Hand-over note, customer visit

The customer is a consumer brand that sells home gadgets under its own name and has them made under contract. It wants a ball-shaped pet camera robot with a charging dock, for people who are out all day and want to look in on a cat or dog by phone. It plans 100,000 sets a year.

What they need:
- 1080p picture by day and night, two-way sound and Wi-Fi. The owner must reach the microSD card without tools.
- Four hours away from the dock at a mean draw of 2.3 W, from a 3.7 V battery. The battery must be certified to IEC 62133-2.
- 0.5 m/s on hard floors, turning on the spot, and rug edges of 5 mm.
- A pet will knock it over. It must come back onto its feet by itself from any side.
- It finds its dock and parks itself. The dock runs from an ordinary USB-C supply, 5 V and 2 A.
- Robot no more than 110 mm across, dock footprint within 130 x 130 mm, and both together under 420 g.
- Indoors, 5 to 35 °C, with pet hair everywhere. Whatever runs on the floor must come out for cleaning with one small screwdriver.
- The brand's mark, a heart, lights up on the face, and there is a hint of a tail at the back. No sensors should be seen on the shell apart from the lens.

Price: 45 dollars ex works for the set, packed. They were firm on this and would rather drop features than go over.

Our maker is a general contract manufacturer. It has plastic and rubber moulding, die casting, presswork, turning and milling, sheet metal, painting and plating, board assembly and final assembly. Its regular suppliers cover motors, batteries, camera modules, fasteners, springs, extrusions, cable sets, die-cut goods and packaging.

---

**What keeps a ball on its feet**

I budget 370 g for the set, about 280 g of it robot, so the floor carries 2.75 N. The hard cases are a robot on its side, a turn on the spot on a grippy floor, and the climb onto the dock.

A ball that rolls as a whole, driven by a pendulum, rights itself for nothing, but then the camera needs a stabilised cradle and a clear shell. Two wheels on one axle let the body rock and need a castor, which collects hair. I take two short tracks under a fixed shell. The camera is fixed too and is aimed by turning the robot, which saves a tilt motor under the price limit.

The wheels are 24 mm across at 25 mm centres, with the tracks 42 mm apart. Turning on the spot scrubs the belts sideways. With friction of 0.8 each track must pull 0.8 x 2.75 x 25 / (4 x 42) = 0.33 N, or 4.2 mN·m at the 12.7 mm pitch radius. A 42 mm wheelbase would need 7 mN·m, more than the motor's rated 6.

Righting is the tightest problem. Lying on its side, the ball rests on its skin and on the belt's outer edge, and its weight must carry it over that edge. With a square belt edge the mass centre would have to lie 16 mm below the ball's centre. I bevel the edge by 1.6 x 1.2 mm, which brings the need down to about 10.5 mm (a lever of 6.9 mm at 41 degrees of tilt).

So the weight goes low. The tray that carries the motors is also the belly, and I die-cast it in zinc. At about 50 g it puts the mass centre an estimated 12 mm down. The same tray in ABS would weigh 8 g, and the centre would rise to about 8 mm: (280 x 12 - 42 x 33) / 238. A steel ballast plate in a plastic tray would also work, but it is one more piece to buy and fix.

**Two motors in 32 mm**

Between the belts there are 32.5 mm. Two N20 gearmotors end to end need 48, so they lie crosswise, one ahead of the other, each driving one wheel directly. The right drive is the left one turned half round, so both sides share every part.

The belt moves 80 mm a turn. With 10% rolling drag each motor gives 1.8 mN·m and runs at about 465 rpm of its 500, which is 0.62 m/s. With the battery down at 3.3 V it is still about 0.55 m/s. At stall a motor gives 25 mN·m, or 2 N at the belt, while a track slips at 1.1 N, so the floor sets the limit. The whole weight on one drive wheel bends the 3 mm shaft by 2.75 N x 6.4 mm, under 10 MPa on the D section. Belt pull adds to that, and wear of the gearbox bushes needs a life test.

The belts are moulded silicone loops, fitted with 2% stretch and no tensioner. Two rows of lugs sit in two rows of 16 pockets round each acetal wheel. The idlers turn on headed steel pins. There are no encoders: a gyro holds the heading and the controller reads a stall from the motor current. This too is for the price.

Zinc tray and ABS cover close round the motors to keep hair out of the gears. The module is held by two screws in the belly and connects through spring pins, so it comes out for cleaning with no lead to unplug.

**Stacking the ball**

Four hours at 2.3 W is 9.2 Wh. A protected 18650 cell of 2.5 Ah would hold 9.25 Wh, which is enough only if it can be drained fully, and leaves no reserve for ageing. I take one of 3.4 Ah, which holds 12.6 Wh. It is the same size but costs more, and such cells are sold with the certificate. A flat pouch would pack better, but would need its own frame and approval. The cell lies fore and aft above the drive module, with its underside 17.5 mm below the ball's centre. The inner frame sits over it and the main board on that, 5 mm above centre. With a speaker behind the cell this fills a 95 mm ball.

**One black band to see through**

The camera, night emitters, distance sensor and five infrared receivers all need to look out, and apart from the lens the customer wants none of them seen. Separate windows would mean more glue joints. I make the middle of the ball one band of infrared-passing black polycarbonate, with a white ABS bowl below and a white cap above. Only the lens gets a clear pane, and the heart its own light guide. The bracket behind the band aims the lens up 10 degrees and the distance sensor 4, so that the sensor doesn't take the floor for an obstacle. Foam seals keep stray light out of both.

The band snaps onto six barbs. The cap snaps into the band with four hooks. Each bends 0.55 mm over 10 mm, a strain of about 1%, and a nail notch at the back lets the owner lift it to reach the card.

**Parking backwards**

The robot reverses onto its dock until two belly pads meet two phosphor bronze springs. Wireless charging would need coils and lose power as heat beside the cell. The pads stand proud of the belly, and the springs rise through a low mound in the dock's floor. A beacon in the backrest sends a left and a right code. Their beams overlap by only a few degrees, so hearing both means the robot is on the centre line.

**Making and assembling it**

At 100,000 a year hardened tools pay for themselves. Plastics are injection moulded with draft on their main walls, and most pieces are open-and-shut. The bowl, band, cap, bracket and dock shell need slides. Button, microphone boot and belts are moulded silicone. Contacts, pads and dock weights are stamped, and foam is die-cut.

The bowl takes speaker, button and cell, then the face bracket with camera, then frame and main board under four screws. Band and cap snap on and the drive module goes in from below. Motors, speaker and cell have plug-in leads, the robot's boards are joined by flexes, and no cable crosses a moving joint. To change the cell, lift off the cap, unplug the leads and flexes and take out the four board screws; band, frame and board then lift off together.

**Against the customer's list**

- Size: met. The ball is 95 mm across, and about 106 mm slantwise from its tail to a track, where 110 are allowed; the dock is about 114 x 114 mm of the 130 x 130.
- Mass: met by estimate, 280 + 90 = 370 g against 420.
- Four hours: met by calculation. They take 9.2 of the cell's 12.6 Wh, or 73%. With a fifth of its capacity lost to age, it gives 12.6 x 0.8 / 2.3 = 4.4 h only if drained fully, so an aged cell's run is to be tested.
- Battery certificate: to be shown by the cell's supplier.
- 0.5 m/s: met by calculation at 3.7 V, with 0.62. At 3.3 V it isn't shown: 0.55 leaves under a tenth for the bridge's voltage drop and the motors' tolerance, which have to be worked in and the speed tested. Below that the robot slows further.
- Turning on the spot: to be tested. The scrub's 4.2 mN·m and the rolling drag's 1.8 together use up the rated 6, though the motor stalls only at 25.
- Righting itself: to be tested. The margin is about 1.5 mm of mass-centre height.
- 5 mm rug edges: to be tested, and I'm not sure of it. The pads clear the floor by only 2.7 mm, so a toy or cable between the tracks can ground the robot. If it hangs up on rugs, the pad block must sit higher, and the dock's springs with it.
- Parking: missed for now, since the robot can push the dock away. The dock's own grip is about 0.09 x 9.81 x 0.8 = 0.7 N, and the tracks can push with 2.2 N. It has steel weights and rubber soles, but the robot must climb the lip gently. The lip must run out into a flatter ramp, for which the 130 mm leave 16 mm; its slope has to be worked out, and parking tested on it.
- USB-C supply: met. Charging takes 1 A of the 2 A at 5 V, which leaves 1 A for the beacon.
- Picture, sound and Wi-Fi: 1080p camera, filter switch, microphone, speaker and antenna are fitted; night emitters and radio have their places on the boards, which are drawn bare. Picture, sound and Wi-Fi are to be tested.
- Card without tools: met by the layout, since only the cap covers it. The pull that frees the cap is to be tested.
- Cleaning with one screwdriver: met, two screws free the whole module. They form their threads in ABS, so repeated cleaning is to be tested; if the threads strip, the bosses need metal inserts.
- Heart and tail: met by the layout. The heart's light guide has an LED's place behind it, and the tail stands about 9 mm off the ball.
- Hidden sensors: met behind the band, but missed on the cap, where the microphone's small hole shows. It must move into the seam between cap and band; how its boot seals there has to be worked out, and the sound tested.
- 5 to 35 °C: to be tested. I estimate the cell near 40 °C when it charges with the camera on. The charger reads the cell's thermistor and stops at 45 °C.
- Hair: the gears are enclosed, but nothing is sealed. To be tested.
- 45 dollars: not costed, so not shown. Parts, tools and assembly have to be added up before release, drop sensors included. The fixed camera, brushed motors without encoders, shared drive parts and the tray that doubles as ballast serve it.

Two more weak spots: there are no drop sensors, so stairs need a gate, and the processor's pin-out must still be taken from the chosen chip's data sheet. A robot falling downstairs can hit someone, so safety near stairs is missed: infrared drop sensors must look down ahead of and behind the tracks and stop the motors. Their places in the belly and their leads have to be worked out and the stopping distance tested, and they add to the price.

To the buyer: the model that follows doesn't have three changes yet. The drop sensors hold up its release, and so do the dock's ramp and the microphone's new place, which alter moulds.

design.py (build123d, millimetres) builds the pieces and their assembly, and ends with product, the parts list, where each made piece names the folder of its shop programs. Its other words: bodies: what moves as one, the first standing still; joins: how the copies of a body hold; joints: a tree, each at 0 in the pose drawn; lifts_off: kept on by its weight, or free to be pulled out; couples: gears, screws, belts and cables; cables: drawn only; order: each copy with the way it comes from, and how far; show: about six seconds of the product at work; comes_out: pulls right out; bends: pressed aside as the other moves; yearly: how many are made in a year; spec: the ratings, loads, sizes and flows of such a product; turn: leaves its place by turning; drives: what moves each axis. Part 1 of 2:

FILE: design.py
"""Ball-shaped pet camera robot on two rubber tracks, standing on its charging dock."""

import math
from functools import cache

from build123d import *


# The robot's pieces are built round the ball's centre; it faces -y, and its own left is +x.
BALL_R = 47.5
WALL, CAP_WALL = 2.0, 1.6
DRAFT = 1.0
STAND = 41.5  # ball's centre above the underside of the tracks
BELLY_Z, BELLY_R, BELLY_BLEND = -37.3, 115, 15  # the belly is flattened by a cylinder across the robot
SEAM_STEP = 15  # the seams' heights are given at every so many degrees from the front to the back
LOWER_SEAM = (-13.8, -12.1, -8.2, -3.9, 0, 2.3, 3.4, 3.9, 4.3, 4.8, 5.4, 5.8, 6)
UPPER_SEAM = (29.5, 29.9, 30.7, 30.9, 30, 28.2, 25.8, 23.2, 20.8, 18.8, 17.2, 16.3, 16)
SCREW_D, PILOT_D, CLEAR_D, HEAD_ROOM = 2.0, 1.5, 2.3, 4.2  # thread-forming screws
SHORT_SCREW, LONG_SCREW = 6, 8
BOSS_D, CUP_D = 4.5, 6.6  # a boss that takes the thread, and one that sinks the head
RIB = 1.1

# Tracks
TRACK_X, TRACK_W = 21, 9.5
WHEELBASE, WHEEL_D, BELT_T = 25, 24, 1.5
AXLE_Y, AXLE_Z = WHEELBASE / 2, WHEEL_D / 2 + BELT_T - STAND
LUGS, LUG_PITCH, LUG_D, LUG_GAP = 16, 5, 2.3, 2.6  # pockets in a wheel; the two rows straddle its web
BELT_RUN, BELT_LUGS = 23.7, 26  # a free belt's straights are short of the wheelbase: 2% of stretch
PAWS, PAW_DEPTH = 8, 0.3
SHOULDER_W, SHOULDER_H = 1.6, 1.2  # the tread's bevelled edges, over which the ball rolls back onto its tracks
RIM_ID, WEB_T, HUB_D, SPOKES = 18.6, 1.5, 6.4, 5
PIN_D, PIN_HEAD_D, PIN_HEAD_H, PIN_HEAD_R = 3, 5, 1, 0.4
HOLDER_D, HOLDER_FLANGE, HOLDER_END, IDLER_END = 8, 1.2, 18, 24.2
END_PLAY, LEAD_IN = 0.2, 0.35

# N20 gearmotor
MOTOR_W, MOTOR_H, GEARBOX_L, CAN_L = 12, 10, 9, 15
SHAFT_D, SHAFT_FLAT, SHAFT_L, NOSE_D, NOSE_L = 3, 2.5, 10, 4, 0.8
TERMINAL_APART, TERMINAL_L = 8, 1.5

# Drive module
MODULE_W, MODULE_L, MODULE_WALL, MODULE_TOP = 30.4, 56.6, 1.5, -21.4
MODULE_ROOF = MODULE_TOP - MODULE_WALL + 0.1
CARRIER_FLOOR, CARRIER_POCKET, CAST_DRAFT, CAST_PILOT_D = -33.4, (27.7, 38.4), 2.5, 1.55
CARRIER_CORES, CORE_W, CORE_FLOOR = (-5.1, 5.1), 2.6, -31.5
MOTOR_X = MODULE_W / 2 - MODULE_WALL - 0.1  # the gearbox's face
HOLDER_L = HOLDER_END - MOTOR_X + HOLDER_FLANGE
SADDLES = (MOTOR_X - GEARBOX_L - 0.1 - RIB / 2, -8)  # ribs under the can; the first stops the gearbox
MODULE_SCREWS = [(0, -22.4), (0, 22.4)]
MODULE_SEAT, MODULE_JOINT = -31.5, -30  # where their heads bear, and where the bowl's bosses land
COVER_SCREWS = [(x, y) for x in (-9.2, 9.2) for _, y in MODULE_SCREWS]
COVER_SEAT, COVER_JOINT = -23.2, -24.6
RESET_AT, RESET_D = (-11, 0), 1.5
BLOCK_W, BLOCK_L, BLOCK_R, BLOCK_Z, BLOCK_SEAT = 14.6, 12.4, 4.6, -38.5, -35.4  # the pads pass over the dock's lip while the tracks straddle it
PAD_W, PAD_L, PAD_T, PAD_X, PAD_R = 5.8, 8.4, 0.3, 3.9, 3.6
TAIL_X, TAIL_W, PAD_BEND = 2.5, 1.0, 0.3  # solder tails
TAIL_Y, TAIL_TOP = PAD_L / 2 + PAD_BEND + PAD_T / 2, -26.2
TAIL_H = TAIL_TOP - BLOCK_Z + PAD_T
TAIL_LINE = [(-TAIL_Y, TAIL_H), (-TAIL_Y, PAD_T / 2), (TAIL_Y, PAD_T / 2), (TAIL_Y, TAIL_H)]  # centre line (y, z)
PCB_T = 1.0
DRIVE_BOARD = (26, 12.4)
DRIVE_PEGS, PEG_D = [(11, 3.6), (-11, -3.6)], 1.6
MOTOR_PLUG = (-8.4, 2.7)  # the left motor's socket on the drive board
POGO_PITCH, POGO_BODY = 2.54, (10.2, 5.1, 2.2)

# Bowl
WELL_W, WELL_L, WELL_R, WELL_WALL = 55.5, 57.5, 2, 1.5
ROOF_Z, TUNNEL_Z, TUNNEL_R = MODULE_TOP + 0.2, -13.3, 14
CELL_D, CELL_L, CELL_Y, CELL_Z = 18.6, 68, -31.6, -8.2  # 18650 in its sleeve, with the protection circuit
CRADLES, CRADLE_TOP, CRADLE_D = (-14, 16), CELL_Z + 1.5, 19.1  # for an 18650 pack of up to 19 over its sleeve and strap
POSTS = [(x, y) for x in (-24, 24) for y in (-12, 18)]
FOOT_POSTS, FOOT_Z, FOOT_T = [(-23, -24), (23, -24)], -8, 1.6
FOOT_PEGS, FOOT_PEG_D = [(x, y - 4.6) for x, y in FOOT_POSTS], 1.8  # they locate the front bracket
RIM_RIBS = (0, 34, 46, 58, 76, 105, 120, 135)  # bearings of the ribs that centre the visor
SPEAKER_OPEN, SPEAKER_DIP, SPEAKER_SEAT = 16.8, 25, 44.2
GRILLE_D, GRILLE_RINGS = 2, ((0, 1), (3.4, 6), (6.6, 12))
BUTTON_D, BUTTON_Z, BUTTON_SUNK, BUTTON_SEAT, SWITCH_TIP = 6, 1, 0.5, BALL_R - WALL - 0.25, 42.6

# Inner frame and main board
FRAME_Z, FRAME_T, SOCKET = 2, 2, 0.8
FRAME_W, FRAME_FRONT, FRAME_REAR, SWITCH_GAP = 57, -19.5, 28.5, 8.8
STOP_Y, STOP_T, STOP_H, STRUT_X = CELL_Y + CELL_L - 0.1, 2.7, 7.5, 6.5  # the cell's rear stop at its root, and its struts to the bowl's wall
GUARDS, GUARD_X, GUARD_T, GUARD_H = ((-18, -6), (8, STOP_Y + 1.5)), 10.4, 1.4, 8  # walls beside the cell, from y to y; the leads pass between them
LEG_T, BRIDGE_T, BRIDGE_L, BRIDGE_BACK = 1.3, 1.2, 18, 1.5  # the springs behind the visor's side and rear barbs
BOARD_Z, BOARD_R, NOTCH_W, NOTCH_Y = 5, 42, 42, -26.5
WIRE_NOTCH, WIRE_NOTCH_X, WIRE_NOTCH_Y = 12, 36.5, 2
SOC_AT = (0, -6)
CAMERA_PLUG, FACE_FLEX_PLUG, MIC_PLUG, SPEAKER_PLUG = (0, -20.2), (-13.5, -21), (15, -21), (-33.4, 13.6)
CELL_PLUG, MODULE_PLUG, RADIO_AT = (-27.6, WIRE_NOTCH_Y), (29.3, WIRE_NOTCH_Y), (9.2, 20)
SWITCH_PINS = (2.25, SWITCH_TIP - 3.85)
RECEIVERS = ((-42, 37), (42, 37), (-125, 37), (125, 37), (180, 31))  # bearing and radius of the five infrared receivers, which look out level through the visor
FOAM, FOAM_R = (10, 36, 1.5), 1.5

# Visor: it leaves its mould, and goes onto the bowl, leaning forward by RAKE
RAKE = 11
TABS = ((17, 6.1), (67, 7), (155, 5.7))  # loop tabs on each side: bearing and length
TAB_R, TAB_T, TAB_W, TAB_ROOT, TAB_BAR = 42.8, 1.05, 7.2, 16.7, 1.6
LATCH_PLAY = 0.15  # so that each catch drops in at the limits of the mouldings
WINDOW_W, WINDOW_H, BARB, REAR_BARB, BARB_W = 3.8, 2.4, 0.55, 0.45, 2.8
FINGER_T = 1.25  # the springs of the two front barbs
LENS_TILT, RING_D, RING_CONE, RING_FACE, RING_BACK = 10, 13.6, 23, 47, 45.3
PANE_D, PANE_T = 10.6, 0.75
HEART_BEARING, HEART_RISE, HEART_ROLL, HEART_FLANGE = 18.4, 19.8, -7, 1.1
HEART = ((0, -6.2), (4.1, -2.6), (6, 1), (4.8, 4.1), (2.1, 5.4), (0, 4))

# Cap
DUCK_H, DUCK_CREST, DUCK_END, DUCK_SPREAD = 10.4, 35, 68, 47  # ducktail: height; degrees from the top to its crest and foot, and to each side
HOOKS = ((33, -11, 17), (37.1, 11, 12.2))  # on each side: outer face x, y and height of the catch; 10 mm of each bends by 0.55, a strain of 1%
NAIL_NOTCH = (9, 0.9)  # at the nape: the cap is prised off for the memory card and the board's screws
HOOK_W, HOOK_T, HOOK_BARB, HOOK_GAP = 6, 1.1, 0.75, 0.2
HOOK_ROOT, HOOK_END = 18, 2.6  # above and below the catch
CAP_LIPS = (30, 165)
MIC_Y, MIC_HOLE, MIC_MOUTH, BOOT_D, BOOT_Z = -20, 1, 1.5, 5.8, 36.4
ANTENNA, ANTENNA_Y = (30, 9, 0.2), -8

# Camera and face board, along the optical axis
PLATE_Z, PLATE_T, FACE_Z = 36, 1.5, 33
PLATE = ((0, -13.2), (18.4, -13.2), (19.6, -12), (19.6, 2))  # lower outline, each side
CHEEK_X, CHEEK_T = 18, 1.5
CAMERA_SCREWS, CAMERA_BOSS = [(-8.3, -1), (8.3, -1)], 40.5
HOLDER_W, HOLDER_H, HOLDER_Y, HOLDER_TOP = 10, 13, 1.5, 43.1  # the infrared filter slides up out of the light's way
BARREL_D, LENS_FRONT = 8, RING_BACK - 0.2  # it ends behind the lens ring, so that the visor lifts off
SEAL_WALL, SEAL_L = 1.8, 3  # foam, squeezed to 2.2
NIGHT_LEDS, HEART_LED = [(-15, -7), (15, -7)], (13.6, 8.2)
SENSOR_Z, SENSOR_TOP, SENSOR_TILT = -1.3, 43.85, 4  # the distance sensor is sealed to the visor, and looks up a little so that it doesn't range the floor
SENSOR_CHIP, SENSOR_BOARD, SENSOR_EYES = (4.4, 2.4, 1), (9, 4.4, 0.6), (-1.5, 1.5)  # VL53L0X on its stiffened flex
SENSOR_SEAT = SENSOR_TOP - SENSOR_CHIP[2] - SENSOR_BOARD[2]
SENSOR_SEAL, SENSOR_WINDOW = (7.5, 4.5, 2), 1.5  # foam, squeezed to 1.65
SENSOR_PLUG, PEDESTAL_W, PEDESTAL_TOP, PEDESTAL_FOOT = (0, -10.2), 12.7, -6, -11.7
SHUT_OFF = 3  # draft where cavity and core meet
CHEEK_H, HEEL_Y = 11, FOOT_POSTS[0][1] + BOSS_D / 2 + 0.8
FACE_BOARD = (34.4, 29.5, -0.75)  # width, height, centre
FACE_PLUG = (-11.5, 9.7)

# Dock, built from the table up
DOCK_FLOOR, DOCK_FOOT, DOCK_WALL = 5.0, 0.5, 1.6
DOCK_SLOPE = 0.15  # the backrest falls from the cheeks to the rear
HUMP_H, HUMP_ROOM, HUMP_BACK = 25, 1.9, {21: 61.6, 33: 61.3, 43: 60.9, 45: 59}  # behind the ball it rises to the beacon: by how much, how many walls more inside, and its rear y in the upper rows
# Control contours from the bottom up: height outside and inside, half width, rear y, how far the room's contour lies
# lower (in walls), and the points that run from the side round the cheek to the middle of the front edge
DOCK_ROWS = (
    (DOCK_FOOT, DOCK_FOOT, 57.2, 63, 1, (-13, (55.5, -26), (47, -37), (37, -43.5), (25, -48), (12, -50.5), -51)),
    (1.6, 1.6, 57.1, 62.9, 0.6, (-13, (55.4, -25.9), (46.9, -36.9), (36.9, -43.4), (24.9, -47.9), (12, -50.4), -50.9)),
    (3.3, 3.3, 56.9, 62.7, 0.8, (-12.5, (54.8, -25.3), (46.3, -36.3), (36.4, -42.7), (24.6, -47.1), (12, -49.5), -50)),
    (4.3, 4.1, 56.8, 62.6, 1, (-11, (54.3, -22), (45, -32.5), (35, -38.5), (24, -42.5), (12, -44.5), -45)),
    (5.2, DOCK_FLOOR, 56.7, 62.5, 1, (-8, (55, -17), (46, -23), (35, -26), (24, -27), (12, -27.5), -27.5)),
    (6.0, DOCK_FLOOR, 56.6, 62.4, 1, (-5, (55.3, -13.5), (47, -15), (37, -11), (26, -5), (13, -2), -1)),
    (6.8, DOCK_FLOOR, 56.5, 62.3, 1, (-3, (55.3, -11), (48, -11), (38, -2), (27, 13), (13, 21), 22)),
    (7.8, DOCK_FLOOR, 56.4, 62.2, 1, (-1, (55.3, -8.5), (48.4, -8), (40, 4), (29, 22), (14, 32), 33)),
    (11, 10, 56.1, 61.8, 0.8, (1, (55.2, -6), (48.6, -5.5), (43.5, 9), (34, 29), (16, 41), 42.5)),
    (21, 21, 55.3, 61, 0.3, (4, (54.7, -2.5), (48.6, -2), (46, 12), (37, 33), (17.5, 46), 47.5)),
    (33, 33, 54.1, 59.5, 0.1, (7, (53.6, 0.5), (48.4, 1), (46.7, 14), (38, 34.3), (18, 47.6), 49.2)),
    (43, 43, 52.7, 55.6, 2.2, (10, (52.3, 3.5), (48.2, 4), (47.2, 15.5), (39, 35), (18.5, 49), 50.8)),
    (45, 45, 50.5, 53.6, None, (12, (50.5, 7), (50, 7), (48.9, 16), (40.5, 36), (19.3, 50.6), 52.6)),
)
BASE_T = 1.3
BASE_TOP, DOCK_SEAT, DOCK_BOARD_Z = DOCK_FOOT + BASE_T, 2.3, 3.5
DOCK_SCREWS, BOARD_SCREWS = [(-43, 14.5), (43, 14.5)], [(-20, 40.5), (20, 40.5)]
DOCK_PEGS, DOCK_PEG_D, SOCKET_TOP = [(-30, -24), (30, -24)], 2, 3.1
WEIGHT, WEIGHT_AT = (27, 46, 1.52), (23.5, 5)
WEIGHT_HOLES, WEIGHT_HOLE, WEIGHT_PEG_D, WEIGHT_R = [(0, -16), (0, 16)], 3.4, 3, 3
SOLE, SOLES = (50, 10), (-37.5, 49)
SPRING_W, SPRING_T, SPRING_R, SPRING_PEGS, SPRING_PEG_D, SPRING_PEG_HOLE = 4, 0.38, 0.8, (28, 34), 1.6, 1.8
SPRING_ROOT, SPRING_PIN_Y, SPRING_PIN_W, SPRING_LIFT = 24.5, 43, 2, 1.5
SPRING_FLANK, SPRING_RAMP, RAMP_H, SPRING_TIP = 60, 25, 1.3, -12  # the pads ride up the ramp
SPRING_SLOT, SLOT_Y = (4.6, 9.4), -1.1
MOUND_H, MOUND_TOP, MOUND_FOOT = 1.8, 7, 15.5  # the rise under the belly that the contacts stand in: height and radii
BEACON, BEACON_Z, BEACON_FLANGE, BEACON_Y = (15, 5), 54, 1.1, 57.7  # level with the robot's receivers when it is on the dock
BEACON_BOARD, BEACON_FOOT, BEACON_NOTCH = (23, 14), 6.3, (11, 9)  # widths at its foot and top; lower edge; notch over the USB socket
BEACON_LEDS, MULLION = (-1.6, 1.6), 2.7  # each beam crosses the centre line by 4 degrees, and only there are both codes seen
HOOD, HOOD_WINDOW, HOOD_PEGS = (13, 6.8, 4.2), (4, 3.4), [(-4.6, -4.4), (4.6, -4.4)]
HEADERS, HEADER_Y, HEADER_PITCH, HEADER_H = (-8.5, 8.5), 55.6, 2.54, 4  # right-angle pin headers that carry the beacon board
USB_Y, USB_NOTCH = 57.8, (13.4, 9.9)  # USB-C receptacle; the notch clears a plug's 12 x 6.4 grip
BALL_Z = DOCK_FLOOR + STAND

# Loudspeaker, 20 mm
SPEAKER_D = 20  # outside diameter
SPEAKER_H = 3  # depth over all: the flat type, whose magnet stays clear of the cell's end
SPEAKER_RIM = 1.6  # width of the gasket on the rim
SPEAKER_RIM_H = 0.5  # gasket thickness
SPEAKER_TRAY = 1.7  # basket depth, rim to floor
SPEAKER_FLOOR = 14.6  # diameter of the basket's floor
SPEAKER_CUP = 10  # magnet cup diameter
SPEAKER_VENT = 1.6  # vents in the floor

# Microphone capsule, 4 mm
ELECTRET_MIC_D = 4  # diameter of the can
ELECTRET_MIC_H = 1.5  # height of the can, without terminals and cloth (0.2)
ELECTRET_MIC_FELT = 2.6  # diameter of the dust cloth
ELECTRET_MIC_PORT = 0.5  # sound hole under the cloth
ELECTRET_MIC_PITCH = 1.7  # between the terminals
ELECTRET_MIC_PAD = 0.9  # solder pad
ELECTRET_MIC_PAD_T = 0.2  # how far the solder stands out behind
ELECTRET_MIC_PIN_D = 0.4  # pin diameter (a capsule without pins: within the solder)
ELECTRET_MIC_PIN_L = 0.2  # how far the pins stand out behind (without pins: the solder's height)

RAKED = Rot(RAKE, 0, 0)
OPTIC = Rot(90 - LENS_TILT, 0, 0)
SPEAKER = Rot(-90 - SPEAKER_DIP, 0, 0)
SENSOR = Pos(0, -SENSOR_TOP, SENSOR_Z) * Rot(90 - SENSOR_TILT, 0, 0) * Pos(0, 0, -SENSOR_TOP)
UPRIGHT = Pos(0, BEACON_Y, BEACON_Z) * Rot(90, 0, 0)  # the beacon board's face
TURNS = (Rot(0, 0, 0), Rot(0, 0, 180))  # the right drive is the left one turned half round
UP = (Align.CENTER, Align.CENTER, Align.MIN)
DOWN = (Align.CENTER, Align.CENTER, Align.MAX)
CUT, KEEP = Mode.SUBTRACT, Mode.INTERSECT


def sin(degrees):
    return math.sin(math.radians(degrees))


def cos(degrees):
    return math.cos(math.radians(degrees))


def tan(degrees):
    return math.tan(math.radians(degrees))


def polar(r, bearing, z=0.0):
    """The point at radius r, so many degrees round from the front toward +x."""
    return Vector(r * sin(bearing), -r * cos(bearing), z)


def facing(bearing):
    """Turns +x to point outward at that bearing."""
    return Rot(0, 0, bearing - 90)


def placed(location, point):
    return (location * Pos(point)).position


def plane(location, side=Plane.XY):
    return Plane(location * side.location)


def both_sides(bearings):
    return sorted({side * b for b in bearings for side in (-1, 1)})


def seam_z(seam, bearing):
    k, rest = divmod(abs(bearing), SEAM_STEP)
    return seam[k] + (seam[k + 1] - seam[k]) * rest / SEAM_STEP if rest else seam[k]


def pins(places, d, root, tip, mode=Mode.ADD, draft=DRAFT):
    """Round bosses, or the holes that core pins leave: d across at height tip, and wider by the draft at height root."""
    wide = d / 2 + abs(tip - root) * tan(draft)
    with Locations([(x, y, min(root, tip)) for x, y in places]):
        if draft:
            Cone(*((wide, d / 2) if root < tip else (d / 2, wide)), abs(tip - root), align=UP, mode=mode)
        else:
            Cylinder(d / 2, abs(tip - root), align=UP, mode=mode)


def pilots(places, mouth, floor):
    """Cored holes for the thread-forming screws, with a lead-in."""
    pins(places, PILOT_D, mouth, floor, CUT, 0.6)
    pins(places, PILOT_D, mouth, mouth + math.copysign(LEAD_IN, floor - mouth), CUT, 45)


def drafted(w, l, root, tip, r=0.0, draft=DRAFT):
    """A block that is w x l at height root and narrows toward height tip."""
    with BuildPart() as block:
        with BuildSketch(Plane((0, 0, root), x_dir=(1, 0, 0), z_dir=(0, 0, tip - root))):
            RectangleRounded(w, l, r) if r else Rectangle(w, l)
        extrude(amount=abs(tip - root), taper=draft)
    return block.part


def sunk(grid, depth):
    """A grid of surface points moved in along the surface's normals."""
    def moved(i, j):
        across = grid[i][min(j + 1, len(grid[i]) - 1)] - grid[i][max(j - 1, 0)]
        along = grid[min(i + 1, len(grid) - 1)][j] - grid[max(i - 1, 0)][j]
        return grid[i][j] - across.cross(along).normalized() * depth
    return [[moved(i, j) for j in range(len(row))] for i, row in enumerate(grid)]


def contour_face(row):
    """The face inside the smooth curve of a closed control contour."""
    return Face(Wire([Edge.make_bezier((a + b) / 2, b, (b + c) / 2) for a, b, c in zip([row[-1], *row], row, [*row[1:], row[0]])]))


def patched(net):
    """The smooth solid of a stack of closed control contours: flat at the first, and bridged from outside to inside at the last."""
    joints = [net[0], *([(p + q) / 2 for p, q in zip(a, b)] for a, b in zip(net[1:-2], net[2:-1])), net[-1]]
    span = lambda row, j: [(row[j - 1] + row[j]) / 2, row[j], (row[j] + row[(j + 1) % len(row)]) / 2]
    skin = [Face.make_bezier_surface([span(row, j) for row in band]) for band in zip(joints, net[1:-1], joints[1:]) for j in range(len(net[0]))]
    top, tip = net[-1], len(net[-1]) // 4
    crest = [Face.make_bezier_surface([span(top, j), span(top, 2 * tip - j)[::-1]]) for j in range(1 - tip, tip)]
    ends = [Face(Wire([Edge.make_bezier(a, b, c), Edge.make_line(c, a)])) for a, b, c in (span(top, tip), span(top, -tip))]
    return Solid(Shell([*skin, contour_face(net[0]), *crest, *ends])).fix()


# ---------------------------------------------------------------- the skin

@cache
def globe(depth=0.0):
    with BuildPart() as body:
        Sphere(BALL_R - depth, rotation=(0, 0, 90))
    return body.part


@cache
def ball(depth=0.0):
    """The ball with its flattened belly, so far under the skin."""
    with BuildPart() as body:
        add(globe(depth))
        with Locations((0, 0, BELLY_Z + BELLY_R)):
            Cylinder(BELLY_R - depth, 4 * BALL_R, rotation=(0, 90, 180), mode=KEEP)
        fillet([e for e in body.edges() if e.bounding_box().max.Z < BELLY_Z / 2], BELLY_BLEND - depth)
    return body.part


@cache
def under(seam, lift=0.0):
    """All that lies below a seam; the joint face is square to the skin."""
    rays = [polar(math.sqrt(BALL_R**2 - (z + lift) ** 2), SEAM_STEP * k, z + lift) / BALL_R for k, z in enumerate((*seam, *seam[-2:0:-1]))]
    ring = lambda points: Wire([Edge.make_spline(points, periodic=True, parameters=list(range(len(points) + 1)))])
    flat = lambda r, z: ring([polar(r, SEAM_STEP * k, z) for k in range(len(rays))])
    return Solid.make_loft([flat(150, -100), ring([v * 150 for v in rays]), ring([v * 20 for v in rays]), flat(5, sum(seam) / len(seam) / 4)], ruled=True)


@cache
def flare():
    """Opens a shell's room past its equator, so that the core draws."""
    with BuildPart() as cone:
        pins([(0, 0)], 2 * (BALL_R - WALL) - 0.1, 9, -1, draft=2 * DRAFT)
    return Rot(0, 0, 90) * cone.part


def tail_rise(back, side):
    """How far the ducktail stands off the ball, so many degrees back from the top and to the side."""
    out = abs(side) / DUCK_SPREAD
    if not 0 < back < DUCK_END or out >= 1:
        return 0.0
    crest = DUCK_CREST + 8 * out**4
    climb, drop = (back / crest) ** 2.2, ((DUCK_END - back) / (DUCK_END - crest)) ** 2.6
    return DUCK_H * (climb**-4 + drop**-4) ** -0.25 * cos(90 * out**2.5) ** 2 * (1 + 0.5 * out**2)


@cache
def crown(depth=0.0):
    """The top of the ball with its ducktail, so far under the skin: arches fanned out from the brow to the nape."""
    point = lambda back, side: Vector(sin(side), cos(side) * sin(back), cos(side) * cos(back)) * (BALL_R + tail_rise(back, side))
    past = 3 * math.ceil(depth)
    backs, sides = range(-60 - past, 79 + past, 3), range(-65, 66, 5)
    grid = sunk([[point(back, side) for side in sides] for back in backs], depth)
    for k in (0, -1):
        grid[k] = [point(backs[k], side) * (1 - depth / BALL_R) for side in sides]
    return Solid.make_loft([Wire([Edge.make_spline(row, parameters=list(range(len(row)))), Edge.make_line(row[-1], row[0])]) for row in grid])


def dock_contour(row, depth=0.0):
    """One control contour of the dock, so far under the skin."""
    z_out, z_in, w, back, sink, (side, *cheek, middle) = row
    rear = HUMP_BACK.get(z_out, back)
    half = [Vector(p) for p in [(0, rear), (0.4 * w, rear - 1), (0.82 * w, 0.72 * back), (w, 20), (w, side), *cheek, (0, middle)]]
    heights = [z - depth * (sink or 0) for z in [z_out] * 5 + [(z_out + z_in) / 2] + [z_in] * 5]
    loop, heights = [*(Vector(-p.X, p.Y) for p in half), *half[-2:0:-1]], [*heights, *heights[-2:0:-1]]
    (foot_z, *_), (crest_z, *_, (_, (_, crest_y), *_)) = DOCK_ROWS[8], DOCK_ROWS[-1]
    out = []
    for a, b, c, z in zip([loop[-1], *loop], loop, [*loop[1:], loop[0]], heights):
        m, n = (Vector(0, 0, 1).cross(v).normalized() for v in (b - a, c - b))
        p = b + (m + n) * (depth / (1 + m.dot(n)))
        rise = (HUMP_H + HUMP_ROOM * depth) * (abs(b.X) < w / 2) - DOCK_SLOPE * (p.Y - crest_y)
        out.append(Vector(p.X, p.Y, z + rise * max(z_out - foot_z, 0) / (crest_z - foot_z)))
    return out


@cache
def dock_body(depth=0.0):
    """The dock's skin, or the room so far under it, which is open below and ends under the backrest's crest."""
    return patched([dock_contour(row, depth) for row in (DOCK_ROWS[:-1] if depth else DOCK_ROWS)])


# ---------------------------------------------------------------- shells

@cache
def well(grow=0.0):
    """The room for the drive module, with a tunnel for each track."""
    with BuildPart() as room:
        add(drafted(WELL_W + 2 * grow, WELL_L + 2 * grow, -STAND, TUNNEL_Z + grow + 1, WELL_R + grow))
        with BuildSketch(Plane.YZ):
            with Locations((0, TUNNEL_Z - WELL_L / 2)):
                RectangleRounded(WELL_L + 2 + 2 * grow, WELL_L + 2 * grow, TUNNEL_R + grow)
        extrude(amount=WELL_W, both=True, mode=KEEP)
        with BuildSketch(Plane.XZ):
            with Locations((0, ROOF_Z + grow)):
                Trapezoid(MODULE_W - 2 * grow, 15, 90 + DRAFT, align=(Align.CENTER, Align.MIN))
        extrude(amount=WELL_L, both=True, mode=CUT)
    return room.part


def speaker_room():
    """Leaves the cone free for its stroke."""
    with BuildPart() as room:
        with Locations(SPEAKER * Pos(0, 0, SPEAKER_SEAT)):
            Cone(SPEAKER_OPEN / 2, 5, 1.2, align=UP)
    return room.part


def rear_openings(grow=0.0):
    """Speaker grille and button hole, both drawn to the rear."""
    with BuildPart() as holes:
        with BuildSketch(Plane.XZ.offset(-WELL_L / 2 - 4)):
            with Locations((0, -(BALL_R - WALL / 2) * sin(SPEAKER_DIP))):
                for r, count in GRILLE_RINGS:
                    with Locations([(r * cos(360 * k / count), r * sin(360 * k / count) * cos(SPEAKER_DIP)) for k in range(count)]):
                        Circle(GRILLE_D / 2 + grow)
            with Locations((0, BUTTON_Z)):
                Circle(BUTTON_D / 2 + 0.15 + grow)
        extrude(amount=-20)
        add(globe(4), mode=CUT)
    return holes.part


@cache
def post_cores(grow=0.0):
    """Hollows under the tall posts, open to the track tunnels."""
    with BuildPart() as cores:
        pins(POSTS, 2.4 + 2 * grow, TUNNEL_Z - 3, FRAME_Z - 7.5 + grow / 2)
    return cores.part


def make_bowl():
    post_top = FRAME_Z + SOCKET
    with BuildPart() as inside:
        add(well(WELL_WALL))
        add(drafted(POGO_BODY[0] + 6, POGO_BODY[1] + 3.2, ROOF_Z, ROOF_Z + POGO_BODY[2]))  # collar of the module's connector
        for bearing in both_sides(RIM_RIBS):
            z = seam_z(LOWER_SEAM, bearing)
            r = (BALL_R - WALL) * math.sqrt(1 - (z / BALL_R) ** 2)
            add(facing(bearing) * Pos(r, 0) * drafted(5.8, RIB + 0.65, z - 24, z + 2, draft=0.55))
        with BuildPart() as cradle:
            for y in CRADLES:
                add(Pos(0, y) * drafted(MODULE_W, RIB + 0.45, ROOF_Z + 0.5, CRADLE_TOP, draft=0.6))
            add(drafted(CRADLE_D + 0.1, CELL_L / 2 + 4, CRADLE_TOP + 1, CELL_Z - 0.5, draft=2 * DRAFT), mode=CUT)
            for x in (-4.5, 4.5):  # the cell's front stop, buttressed on the wall
                add(Pos(x, CELL_Y - 5.7) * drafted(RIB + 0.65, 16, BELLY_Z + 2, CELL_Z - 3.5, draft=0.55))
            with Locations((0, CELL_Y - 0.2, CELL_Z + (CRADLE_D - CELL_D) / 2)):
                Cylinder(CRADLE_D / 2, CELL_L, rotation=(-90, 0, 0), align=UP, mode=CUT)
        with BuildPart() as seat:  # for the speaker
            for x in (-6, 6):
                add(Pos(x, WELL_L / 2 + 6) * drafted(RIB + 0.4, 11, BELLY_Z + 2, -24.5, draft=0.55))
            with Locations(SPEAKER * Pos(0, 0, SPEAKER_SEAT)):
                Cylinder(SPEAKER_D / 2 + 0.15, 15, align=DOWN, mode=CUT)
                Cylinder(SPEAKER_D / 2 + 2, 4, align=UP)
        add(ball(WALL / 2), mode=KEEP)
    with BuildPart() as bowl:
        add(ball())
        add(ball(WALL), mode=CUT)
        add(flare(), mode=CUT)
        add(inside.part)
        add(under(LOWER_SEAM), mode=KEEP)
        pins(POSTS, BOSS_D, TUNNEL_Z, post_top)
        pins(FOOT_POSTS, BOSS_D, ROOF_Z, FOOT_Z)
        for x, y in POSTS:  # gussets, both ways
            add(Pos(x - math.copysign(3, x), y) * drafted(5, RIB + 0.45, TUNNEL_Z, FRAME_Z - 3, draft=0.6))
            add(Pos(x, y) * drafted(RIB + 0.45, BOSS_D + 6, TUNNEL_Z - 2, FRAME_Z - 3.5, draft=0.6))
        for x, y in FOOT_PEGS:
            add(Pos(x, y + 1) * drafted(FOOT_PEG_D + 0.5, 4.4, ROOF_Z - 2, FOOT_Z - 0.3, draft=0.6))
        pins(FOOT_PEGS, FOOT_PEG_D, FOOT_Z - 0.5, FOOT_Z + FOOT_T)
        pins(FOOT_PEGS, FOOT_PEG_D - 0.7, FOOT_Z + FOOT_T, FOOT_Z + FOOT_T + 0.6, draft=30)
        for bearing in both_sides(RIM_RIBS):  # horns that stand up inside the visor
            rise = math.degrees(math.asin(seam_z(LOWER_SEAM, bearing) / BALL_R))
            r, z = (BALL_R - WALL - 0.15) * cos(rise), (BALL_R - WALL - 0.15) * sin(rise)
            with BuildSketch(plane(facing(bearing), Plane.XZ)):
                Polygon((r - 2.3, z - 0.8), (r, z - 0.8), (r, z + 0.2), (r - 0.8, z + 1.8), (r - 2.3, z + 1.8), align=None)
            extrude(amount=RIB / 2 + 0.05, both=True)
        add(well(), mode=CUT)
        add(post_cores(), mode=CUT)
        pins(MODULE_SCREWS, BOSS_D, ROOF_Z, MODULE_JOINT)
        pilots(MODULE_SCREWS, MODULE_JOINT, ROOF_Z)
        pilots(POSTS, post_top, post_top - 7)
        pilots(FOOT_POSTS, FOOT_Z, FOOT_Z - 6)
        with Locations((0, 0, ROOF_Z)):
            Box(POGO_BODY[0] + 0.2, POGO_BODY[1] + 0.2, POGO_BODY[2], align=UP, mode=CUT)
            Box(POGO_BODY[0] + 3, POGO_BODY[1] + 0.2, 0.8, align=UP, mode=CUT)
        add(speaker_room(), mode=CUT)
        add(rear_openings(), mode=CUT)
    return bowl.part


def tab_end(bearing, length):
    """Height of a loop tab's end, along the visor's draw."""
    z = seam_z(LOWER_SEAM, bearing)
    return placed(RAKED.inverse(), polar(math.sqrt(BALL_R**2 - z * z), bearing, z)).Z - length


ALL_TABS = [(side * bearing, tab_end(bearing, length)) for bearing, length in TABS for side in (-1, 1)]


def tab_window(bearing, end, reach):
    """A tab's window, drawn square to the nearest side of the visor."""
    with BuildPart() as window:
        with Locations(Pos(polar(TAB_R, bearing, end + TAB_BAR)) * facing(90 * round(bearing / 90)) * Pos(-1.5, 0)):
            Box(reach, WINDOW_W, WINDOW_H, align=(Align.MIN, Align.CENTER, Align.MIN))
    return window.part


def catch(bearing):
    """The tip of the barb that a loop tab snaps over."""
    return placed(RAKED, polar(TAB_R + (BARB if abs(bearing) < 90 else REAR_BARB), bearing, dict(ALL_TABS)[bearing] + TAB_BAR + LATCH_PLAY))


def below_catch(bearing):
    """What lies under that barb's holding face."""
    with BuildPart() as space:
        with Locations(Pos(catch(bearing)) * RAKED):
            Box(16, 16, 6, align=DOWN)
    return space.part


@cache
def heart_prism(grow=0.0):
    """The heart, upright on the skin, and drawn toward the visor's front."""
    tangent = RAKED.inverse() * Rot(0, 0, HEART_BEARING) * Rot(90 - HEART_RISE, 0, 0) * Rot(0, 0, HEART_ROLL)
    corners = [placed(tangent, (x, y, BALL_R)).normalized() * BALL_R for x, y in (*HEART, *((-x, y) for x, y in HEART[-2:0:-1]))]
    with BuildPart() as prism:
        with BuildSketch(Plane.XZ.offset(BALL_R / 2)):
            Polygon(*[(p.X, p.Z) for p in corners], align=None)
            if grow:
                offset(amount=grow)
        extrude(amount=BALL_R)
    return prism.part


@cache
def lens_hole():
    with BuildPart() as hole:
        with Locations(RAKED.inverse() * OPTIC):
            pins([(0, 0)], RING_D - 2 * (RING_FACE - RING_BACK + 1) * tan(RING_CONE), RING_FACE + 1, RING_BACK - 1, draft=RING_CONE)
    return hole.part


def make_visor():
    """Built along its own draw."""
    back = RAKED.inverse()
    with BuildPart() as roots:
        for bearing, end in ALL_TABS:
            add(facing(bearing) * Pos(TAB_R + 2.3, 0) * drafted(5.1, TAB_W + 0.5, TAB_ROOT, end, draft=0.6))
        for x, y, z in HOOKS:  # ribs that the cap's hooks catch under
            for side, off in ((-1, -1), (-1, 1.9), (1, -1), (1, 1.9)):
                foot = back * Pos(side * (x + HOOK_GAP + 5), y + off, z)
                with BuildPart() as rib:
                    add(Pos(foot.position) * drafted(10 + 2 * HOOK_ROOT * tan(0.55), RIB + 0.5, HOOK_ROOT, -1, draft=0.55))
                    with Locations(foot):
                        Box(12, 12, 4, align=DOWN, mode=CUT)
        add(globe(WALL / 2), mode=KEEP)
    with BuildPart() as visor:
        add(globe())
        add(globe(WALL), mode=CUT)
        add(mirror(flare(), Plane.XY, mode=Mode.PRIVATE), mode=CUT)
        add(roots.part)
        add(back * under(LOWER_SEAM), mode=CUT)
        for bearing, end in ALL_TABS:
            add(facing(bearing) * Pos(TAB_R + TAB_T / 2, 0) * drafted(TAB_T + 0.5, TAB_W + 0.5, TAB_ROOT, end, draft=0.6))
            add(tab_window(bearing, end, 3.6), mode=CUT)
        add(back * under(UPPER_SEAM), mode=KEEP)
        add(lens_hole(), mode=CUT)
        add(heart_prism(0.05), mode=CUT)
    return visor.part


def make_heart_light_guide():
    with BuildPart() as guide:
        add(globe(WALL))
        add(heart_prism(1.3), mode=KEEP)
        with BuildPart() as face:
            add(globe())
            add(heart_prism(), mode=KEEP)
        add(globe(WALL + HEART_FLANGE), mode=CUT)
    return guide.part


def make_lens_ring():
    r, bore = RING_D / 2 - 0.05, BARREL_D / 2 + 0.3
    with BuildPart() as ring:
        with BuildSketch(Plane.XZ):
            Polygon((bore, RING_BACK), (r - (RING_FACE - RING_BACK) * tan(RING_CONE), RING_BACK), (r, RING_FACE), (r - 0.4, RING_FACE + 0.25), (PANE_D / 2 + 0.3, RING_FACE + 0.25),
                    (PANE_D / 2 + 0.05, RING_FACE), (PANE_D / 2 + 0.05, RING_FACE - PANE_T), (bore + 0.4, RING_FACE - PANE_T), (bore, RING_FACE - PANE_T - 0.6), align=None)
        revolve(axis=Axis.Z)
    return ring.part


def make_lens_window():
    with BuildPart() as pane:
        Cylinder(PANE_D / 2, PANE_T, align=UP)
    return pane.part


def make_lens_seal():
    """Keeps the night emitters' light out of the lens; drawn at its free length."""
    with BuildPart() as seal:
        Cylinder(BARREL_D / 2 + SEAL_WALL, SEAL_L, align=UP)
        Cylinder(BARREL_D / 2, 20, mode=CUT)
    return seal.part


def cap_lip(bearing):
    """The end of a lip that centres the cap in the visor. The rear pair reach as low as the hooks, and lead them in."""
    z = seam_z(UPPER_SEAM, bearing)
    r = (BALL_R - WALL) * math.sqrt(1 - (z / BALL_R) ** 2)
    return facing(bearing) * Pos(r - 1.05, 0, z * (1 - WALL / BALL_R) - 1.8 if abs(bearing) < 90 else HOOKS[-1][2] - HOOK_END)


def nail_notch(grow=0.0):
    with BuildPart() as notch:
        with Locations((0, BALL_R - WALL, UPPER_SEAM[-1] + NAIL_NOTCH[1] + grow)):
            Box(NAIL_NOTCH[0] + 2 * grow, 8, 3, align=DOWN)
    return notch.part


def make_cap():
    with BuildPart() as inside:
        for x, y, z in HOOKS:  # the hooks' roots, out to the rim
            for side in (-1, 1):
                add(Pos(side * (x + 2), y) * drafted(5, HOOK_W - 0.2, z + HOOK_ROOT, z + 5))
        pins([(0, MIC_Y)], BOOT_D + 2 * RIB, BALL_R, BOOT_Z + 0.6)
        pins([(0, MIC_Y)], BOOT_D - 0.45, BOOT_Z, BALL_R - 2 * WALL, CUT)  # 0.2 to 0.35 tight on the boot
        add(globe(WALL / 2), mode=KEEP)
    with BuildPart() as tabs:
        fall = HOOK_BARB - HOOK_GAP + 0.05  # the holding face is a ramp of 45 degrees, which lets go at a fingernail's pull
        barb = ((-0.5, HOOK_BARB - fall + 0.5), (-0.5, -HOOK_END), (-0.1, -HOOK_END), (HOOK_BARB, -0.4 - fall), (HOOK_BARB, -fall))
        for x, y, z in HOOKS:
            for side in (-1, 1):
                add(Pos(side * (x - HOOK_T / 2 - 0.1), y) * drafted(HOOK_T + 0.43, HOOK_W + 0.4, z + HOOK_ROOT, z - HOOK_END, draft=0.6))
                with BuildSketch(Plane.XZ.offset(-y)):
                    Polygon(*[(side * (x + a), z + b) for a, b in barb], align=None)
                extrude(amount=HOOK_W / 2 - 0.3, both=True)
        for bearing in both_sides(CAP_LIPS):
            add(cap_lip(bearing) * drafted(RIB + 0.4, HOOK_W, 11, 0, draft=0.6))
        add(globe(WALL / 2), mode=KEEP)
    with BuildPart() as cap:
        add(crown())
        add(crown(CAP_WALL), mode=CUT)
        add(inside.part)
        add(under(UPPER_SEAM), mode=CUT)
        add(nail_notch(), mode=CUT)
        add(tabs.part)
        pins([(0, MIC_Y)], MIC_HOLE, BOOT_Z, BALL_R, CUT, 0)
        mouth = math.sqrt(BALL_R**2 - MIC_Y**2)
        pins([(0, MIC_Y)], MIC_HOLE - 0.1, mouth + 1, mouth - (MIC_MOUTH - MIC_HOLE + 0.1) / 2 / tan(25), CUT, 25)
    return cap.part


def make_microphone_boot():
    """Seals the capsule to the hole in the cap."""
    with BuildPart() as boot:
        pins([(0, MIC_Y)], BOOT_D, BOOT_Z, BALL_R, draft=0)
        add(globe(CAP_WALL), mode=KEEP)
        pins([(0, MIC_Y)], ELECTRET_MIC_D - 0.3, BOOT_Z, BOOT_Z + ELECTRET_MIC_H + 0.6, CUT, 0)
        pins([(0, MIC_Y)], MIC_HOLE + 0.6, BOOT_Z, BALL_R, CUT, 0)
    return boot.part


def make_power_button():
    """Along its own axis."""
    with BuildPart() as button:
        pins([(0, 0)], BUTTON_D, BUTTON_SEAT, BALL_R - BUTTON_SUNK)
        fillet(button.edges().group_by(Axis.Z)[-1], 0.5)
        pins([(0, 0)], BUTTON_D + 3.4, BUTTON_SEAT, BUTTON_SEAT - 0.6)  # a skirt that takes up the tolerances at an eighth of the switch's force
        pins([(0, 0)], 3.4, BUTTON_SEAT, SWITCH_TIP)
    return button.part


# ---------------------------------------------------------------- frame and front bracket

def at_catch(bearing):
    """A frame on the plan of a barb's tip, with x outward."""
    return Pos(catch(bearing).X, catch(bearing).Y) * facing(bearing)


def frame_leg(bearing):
    """A leg of the frame whose outer face is the barb's ramp. At the sides it is long and bends; at the rear it is short and stands on a bridge that bends."""
    tip = catch(bearing)
    high = FRAME_Z + FRAME_T - tip.Z
    with BuildPart() as leg:
        for z, w, outer in ((-0.4 * high, BARB_W - 0.05 * high, 0.64), (high, BARB_W + 0.12 * high, -1.6)):
            inner = outer - LEG_T if abs(bearing) < 90 else -BRIDGE_BACK - BRIDGE_T / 2 - 0.1 * z
            with BuildSketch(plane(at_catch(bearing) * Pos(0, 0, tip.Z + z))):
                with Locations(((inner + outer) / 2, 0)):
                    Rectangle(outer - inner, w)
        loft(ruled=True)
        add(below_catch(bearing), mode=CUT)
    return leg.part


FRAME_CATCHES = both_sides([bearing for bearing, _ in TABS[1:]])
BRACKET_CATCHES = both_sides([TABS[0][0]])


def make_inner_frame():
    """It holds the cell and screens it from the board's heat, carries the main board, and has four of the visor's barbs; with the board's screws out it lifts off with the visor."""
    top, (side, rear) = FRAME_Z + FRAME_T, FRAME_CATCHES[2:]
    corner = lambda bearing, back, along: tuple(placed(at_catch(bearing), (-back, along, 0)))[:2]
    bridge = [corner(rear, BRIDGE_BACK, end * (BRIDGE_L / 2 + 2)) for end in (-1, 1)]
    half = [(FRAME_W / 2 - 2, FRAME_FRONT), corner(side, 9, -3.5), corner(side, 2.2, -3.5), corner(side, 2.2, 3.5), (FRAME_W / 2, -6), (FRAME_W / 2, 17.5), (FRAME_W / 2 - 3.5, 24),
            *bridge, (SWITCH_GAP / 2, bridge[1][1]), (SWITCH_GAP / 2, FRAME_REAR)]
    stop = GUARD_X + GUARD_T / 2 - SWITCH_GAP / 2
    with BuildPart() as rear_stop:
        for way in (-1, 1):
            add(Pos(way * STRUT_X, STOP_Y + 5) * drafted(GUARD_T, 10, FRAME_Z, FRAME_Z - STOP_H))
            add(Pos(way * (SWITCH_GAP + stop + 0.1) / 2, STOP_Y) * drafted(stop, 2 * STOP_T, FRAME_Z, FRAME_Z - STOP_H))
        with BuildSketch(Plane.YZ):  # the stop's face leans as the visor lifts, and the struts end 0.3 off the bowl's wall
            reach = lambda z: math.sqrt((BALL_R - WALL - 0.3) ** 2 - (STRUT_X + GUARD_T / 2) ** 2 - z**2)
            low = FRAME_Z - STOP_H
            Polygon((STOP_Y, FRAME_Z), (STOP_Y + STOP_H * tan(RAKE), low), (reach(low), low), (reach(low / 2), low / 2), (reach(0), FRAME_Z), align=None)
        extrude(amount=FRAME_W, both=True, mode=KEEP)
    with BuildPart() as frame:
        with BuildSketch(Plane.XY.offset(FRAME_Z)):
            Polygon(*half, *((-x, y) for x, y in half[::-1]), align=None)
        extrude(amount=FRAME_T, taper=DRAFT)
        for bearing in (-rear, rear):
            add(at_catch(bearing) * Pos(-BRIDGE_BACK - BRIDGE_T - 0.65, 0) * drafted(1.3, BRIDGE_L, FRAME_Z, top, draft=0), mode=CUT)
            beam = at_catch(bearing) * Pos(-BRIDGE_BACK - BRIDGE_T / 2, 0)
            add(beam * drafted(BRIDGE_T, BRIDGE_L + 3, FRAME_Z, catch(bearing).Z + 0.2))
            add(beam * drafted(BRIDGE_T - 0.2, BARB_W, top, BOARD_Z - 0.1))  # the board backs each barb against the visor's pull
        pins([corner(bearing, 4.6, 0) for bearing in (-side, side)], 2, top, BOARD_Z - 0.1)
        pins(POSTS, BOSS_D + 2.4, top, BOARD_Z, draft=3)
        add(rear_stop.part)
        for way in (-1, 1):
            for start, end in GUARDS:
                add(Pos(way * GUARD_X, (start + end) / 2) * drafted(GUARD_T, end - start, FRAME_Z, FRAME_Z - GUARD_H))
        for bearing in FRAME_CATCHES:
            add(frame_leg(bearing))
        pins(POSTS, BOSS_D + 0.2, FRAME_Z, FRAME_Z + SOCKET, CUT, 10)
        pins(POSTS, CLEAR_D, FRAME_Z, BOARD_Z, CUT, 3)
    return frame.part


def make_cell_pad():
    """Drawn at its free thickness."""
    with BuildPart() as pad:
        with BuildSketch():
            RectangleRounded(*FOAM[:2], FOAM_R)
        extrude(amount=FOAM[2])
    return pad.part


def foot_holes(reach):
    """The holes in the bracket's feet, drawn square to the optical axis: two for screws, and a hole and a slot for the bowl's pegs."""
    start = lambda x, y: Pos(placed(OPTIC.inverse(), (x, y, FOOT_Z + FOOT_T / 2)) - Vector(0, FOOT_T, 0)) * Rot(-90, 0, 0)
    with BuildPart() as holes:
        with Locations([start(*post) for post in FOOT_POSTS]):
            Cylinder(CLEAR_D / 2 + 0.1, reach, align=UP)
        for peg, play in zip(FOOT_PEGS, (0.15, 0.6)):
            with BuildSketch(plane(start(*peg))):
                RectangleRounded(FOOT_PEG_D + play, FOOT_PEG_D + 0.15 + FOOT_T * sin(LENS_TILT), FOOT_PEG_D / 2)
            extrude(amount=reach)
    return holes.part


TOE_Y = placed(OPTIC, (0, PLATE[2][1], PLATE_Z + PLATE_T)).Y + 1


def cheek():
    """The gusset between the bracket's plate and a foot; it leans out for draft."""
    length = HEEL_Y - TOE_Y - 0.1
    with BuildSketch(plane(OPTIC.inverse() * Pos(CHEEK_X, TOE_Y, FOOT_Z) * Rot(0, 0, -2 * DRAFT), Plane.YZ)) as side:
        Polygon((0, 0), (length, 0), (length, FOOT_T + 0.5), (1.5, CHEEK_H), align=None)
    return side.sketch


def finger():
    """The spring of a front barb. It holds by a ramp of 45 degrees, so that the visor can be pulled off."""
    bearing = BRACKET_CATCHES[1]
    tip = OPTIC.inverse() * Pos(catch(bearing)) * RAKED
    along = (placed(tip * facing(bearing), (0, 1, 0)) - tip.position) / cos(bearing)
    shank = ((-BARB - 0.15, 2.3), (-1.9, 8), (-2.5, 9.2))
    outline = ((-BARB - 0.15, -LATCH_PLAY - 0.1), (0, BARB - 0.1), (0, BARB + 0.2), *shank, *((out - FINGER_T, up - 0.3) for out, up in shank[::-1]), (-BARB - 1.1, 0.1))
    with BuildPart() as spring:
        with BuildSketch(plane(Pos(along * -BARB_W / 2) * tip * facing(0), Plane.XZ)):
            Polygon(*[(out / cos(bearing), up) for out, up in outline], align=None)
        extrude(amount=BARB_W * along.length, dir=along.normalized())
    return spring.part


@cache
def pedestal(depth=0.0):
    """The distance sensor's stand on the bracket, or the room so far inside it, which is open below and behind."""
    foot = PLATE[0][1] - 1 if depth else PEDESTAL_FOOT
    with BuildPart() as stand:
        add(Pos(0, (PEDESTAL_TOP - depth + foot) / 2) * drafted(PEDESTAL_W - 2 * depth, PEDESTAL_TOP - depth - foot, PLATE_Z, RING_BACK, draft=SHUT_OFF))
        with Locations(OPTIC.inverse() * SENSOR * Pos(0, 0, SENSOR_SEAT - depth)):
            Box(30, 30, 10, align=UP, mode=CUT)
    return stand.part

def make_front_bracket():
    """Built along the optical axis: baffles, the heart's light box, the distance sensor's stand, two feet and the visor's two front barbs."""
    level, front = OPTIC.inverse(), PLATE_Z + PLATE_T
    post_x, post_y = FOOT_POSTS[1]
    brow = ((PLATE[-1][0], 7.5), (HOLDER_W / 2 + 1.6, 7.5), (HOLDER_W / 2 + 1.6, HOLDER_Y + HOLDER_H / 2 + 1.7))
    with BuildPart() as face:
        with BuildSketch(Plane.XY.offset(PLATE_Z)):
            Polygon(*PLATE, *brow, *((-x, y) for x, y in (*PLATE, *brow)[:0:-1]), align=None)
        extrude(amount=PLATE_T)
        pins([HEART_LED], 12.9, PLATE_Z, 44)
        pins([HEART_LED], 10.6, 44, PLATE_Z, CUT)
        pins(NIGHT_LEDS, 6.2, front, front + 1.2)
        pins(NIGHT_LEDS, 4.2, front + 1.2, PLATE_Z, CUT)
        add(pedestal())
        add(pedestal(RIB + 0.1), mode=CUT)
        pins(CAMERA_SCREWS, BOSS_D, front, CAMERA_BOSS)
        pins(CAMERA_SCREWS, BOSS_D, PLATE_Z, FACE_Z + PCB_T)
        pilots(CAMERA_SCREWS, FACE_Z + PCB_T, CAMERA_BOSS)
        with Locations((0, HOLDER_Y)):
            Box(HOLDER_W + 0.3, HOLDER_H + 0.3, 2 * BALL_R, mode=CUT)
        add(globe(WALL + HEART_FLANGE + 0.35), mode=KEEP)
        with Locations([level * RAKED * facing(bearing) * Pos(TAB_R - 0.35, 0, 6) for bearing in BRACKET_CATCHES]):
            Box(5, TAB_W + 1.5, 16, align=(Align.MIN, Align.CENTER, Align.MAX), mode=CUT)  # lets the visor's tabs pass
    with BuildPart() as side:
        with BuildSketch(plane(level * Pos(0, 0, FOOT_Z))):
            Polygon((CHEEK_X, TOE_Y), (CHEEK_X + 2.5, TOE_Y), (post_x + 3, post_y - 6.5), (post_x + 3.5, HEEL_Y), (CHEEK_X + (HEEL_Y - TOE_Y) * tan(2 * DRAFT), HEEL_Y), align=None)
        extrude(amount=FOOT_T)
        extrude(cheek(), amount=CHEEK_T)
        add(finger())
    with BuildPart() as bracket:
        add(face.part)
        add(side.part)
        add(mirror(side.part, Plane.YZ, mode=Mode.PRIVATE))
        add(foot_holes(2 * FOOT_T), mode=CUT)
    return bracket.part


def make_sensor_seal():
    """Seals the distance sensor's emitter from its receiver, up to the visor; drawn at its free thickness."""
    with BuildPart() as seal:
        with BuildSketch():
            RectangleRounded(*SENSOR_SEAL[:2], FOAM_R)
            with Locations([(x, 0) for x in SENSOR_EYES]):
                Circle(SENSOR_WINDOW / 2, mode=CUT)
        extrude(amount=SENSOR_SEAL[2])
    return seal.part


# ---------------------------------------------------------------- drive module

def saddles(way):
    """Ribs that hold both motors and idler holders from below (way -1) or from above (way 1)."""
    root, draft = (CARRIER_FLOOR, CAST_DRAFT) if way < 0 else (MODULE_TOP, 0.6)
    seat = AXLE_Z + way * MOTOR_H / 2
    with BuildPart() as ribs:
        for x in (*SADDLES, HOLDER_FLANGE + 0.1 + RIB / 2 - MOTOR_X):
            add(Pos(x, AXLE_Y) * drafted(RIB, MOTOR_W - 0.2, root, seat - way * 1.8, draft=draft))
        with BuildSketch(Plane.YZ.offset(MOTOR_X - GEARBOX_L - CAN_L)):
            with Locations((AXLE_Y, AXLE_Z)):
                Circle(MOTOR_W / 2 + 0.05)
                Rectangle(2 * MOTOR_W, MOTOR_H, mode=KEEP)
        extrude(amount=CAN_L, mode=CUT)
        for x in (MOTOR_X - 0.5, 0.5 - MOTOR_X):  # lands under the gearbox's front plate and the holder's flange
            add(Pos(x, AXLE_Y) * drafted(1.6, MOTOR_W - 4, root, seat))
    return [turn * ribs.part for turn in TURNS]


def axle_seats(grow=0.0):
    """Half-round notches in the module's side walls."""
    with BuildPart() as seats:
        for side, d in ((1, NOSE_D), (-1, HOLDER_D)):
            with Locations((side * MODULE_W / 2, AXLE_Y, AXLE_Z)):
                Cylinder(d / 2 + 0.04 + grow, 2 * MODULE_WALL + 0.6, rotation=(0, 90, 0))
    return [turn * seats.part for turn in TURNS]


@cache
def carrier_body(depth=0.0):
    with BuildPart() as body:
        add(drafted(MODULE_W - 2 * depth, MODULE_L - 2 * depth, AXLE_Z, -STAND))
        add(ball(depth), mode=KEEP)
    return body.part


def make_drive_carrier():
    with BuildPart() as pocket:
        add(drafted(*CARRIER_POCKET, AXLE_Z, CARRIER_FLOOR, 0.7, CAST_DRAFT))
        fillet(pocket.edges().group_by(Axis.Z)[0], 0.35)
    with BuildPart() as carrier:
        add(carrier_body())
        add(pocket.part, mode=CUT)
        for x in CARRIER_CORES:
            add(Pos(x, 0) * drafted(CORE_W, MODULE_L - 5, AXLE_Z, CORE_FLOOR, 0.8, CAST_DRAFT), mode=CUT)
        add(saddles(-1))
        pins(DRIVE_PEGS, 3.2, CARRIER_FLOOR, AXLE_Z, draft=CAST_DRAFT)
        pins(DRIVE_PEGS, PEG_D, AXLE_Z, AXLE_Z + PCB_T - 0.1, draft=3)
        pins(COVER_SCREWS, BOSS_D - 0.2, AXLE_Z, COVER_JOINT, draft=2 * DRAFT)
        add(axle_seats(), mode=CUT)
        pins(COVER_SCREWS, CAST_PILOT_D, COVER_JOINT, COVER_SEAT - SHORT_SCREW - 0.6, CUT, 1.8)
        pins(MODULE_SCREWS, BOSS_D + 0.25, AXLE_Z, MODULE_JOINT, CUT, 2 * CAST_DRAFT)  # pilots on the bowl's bosses
        pins(MODULE_SCREWS, HEAD_ROOM - 0.2, BELLY_Z, MODULE_SEAT, CUT, CAST_DRAFT)
        pins(MODULE_SCREWS, CLEAR_D, MODULE_JOINT, MODULE_SEAT, CUT, CAST_DRAFT)
        pins([RESET_AT], RESET_D, CARRIER_FLOOR, BELLY_Z - 0.1, CUT, CAST_DRAFT)  # guides the reset pin
        add(drafted(BLOCK_W + 0.55, BLOCK_L + 0.55, CARRIER_FLOOR + 0.1, BELLY_Z - 0.2, BLOCK_R + 0.25, CAST_DRAFT), mode=CUT)
        add(drafted(BLOCK_W + 3.2, 3.8, CARRIER_FLOOR, BLOCK_SEAT, 0.5, CAST_DRAFT), mode=CUT)  # for the pad block's ears, and the stub of its gate
    return carrier.part


def make_drive_cover():
    with BuildPart() as cover:
        add(drafted(MODULE_W, MODULE_L, AXLE_Z, MODULE_TOP))
        add(drafted(MODULE_W - 2 * MODULE_WALL, MODULE_L - 2 * MODULE_WALL, AXLE_Z, MODULE_ROOF, draft=0.6), mode=CUT)
        add(saddles(1))
        pins(COVER_SCREWS, CUP_D, MODULE_ROOF, COVER_JOINT - 1)
        pins(DRIVE_PEGS, 3.2, MODULE_ROOF, AXLE_Z + PCB_T)
        add(axle_seats(), mode=CUT)
        pins(COVER_SCREWS, BOSS_D, COVER_JOINT - 1, COVER_JOINT, CUT, 6)
        pins(COVER_SCREWS, HEAD_ROOM, MODULE_TOP, COVER_SEAT, CUT)
        pins(COVER_SCREWS, CLEAR_D, COVER_SEAT, COVER_JOINT, CUT, 0)
        pins(MODULE_SCREWS, BOSS_D + 0.45, MODULE_TOP, MODULE_ROOF, CUT, 12)  # pilots on the bowl's bosses
        with Locations((0, 0, MODULE_TOP)):
            Box(POGO_BODY[0], POGO_BODY[1], 2 * MODULE_WALL, mode=CUT)
    return cover.part


def make_pad_block():
    with BuildPart() as block:
        add(drafted(BLOCK_W, BLOCK_L, BLOCK_SEAT + 1, BLOCK_Z, BLOCK_R))
        with Locations((0, 0, BLOCK_SEAT)):
            Box(BLOCK_W + 2, 3, 1, align=UP)  # ears that rest on the carrier's floor
        add(drafted(BLOCK_W - 2.4, BLOCK_L - 2.1, BLOCK_SEAT + 1, BLOCK_Z + 1.2, BLOCK_R - 1.2), mode=CUT)
        add(drafted(RIB + 0.25, 7.4, BLOCK_Z + 1, AXLE_Z, draft=0.6))  # parts the poles, and bears on the drive board
        with Locations([(x, y, BLOCK_Z) for x in (-TAIL_X, TAIL_X) for y in (-TAIL_Y, TAIL_Y)]):
            Box(TAIL_W + 0.3, 1, 2.6, mode=CUT)
    return block.part


def strip(points, t, r):
    """The section of a strip t thick along a centre line with corners of inner radius r."""
    with BuildSketch() as section:
        with BuildLine():
            FilletPolyline(*points, radius=r + t / 2)
        trace(line_width=t)
    return section.sketch


def make_charging_pad():
    """Its face lies on z = 0, its rounded end toward +x."""
    with BuildPart() as pad:
        with BuildSketch():
            Rectangle(PAD_W, PAD_L)
            fillet(vertices().group_by(Axis.X)[-1], PAD_R)
        extrude(amount=PAD_T)
        extrude(Plane.YZ.offset(TAIL_X - PAD_X) * strip(TAIL_LINE, PAD_T, PAD_BEND), amount=TAIL_W / 2, both=True)
    return pad.part
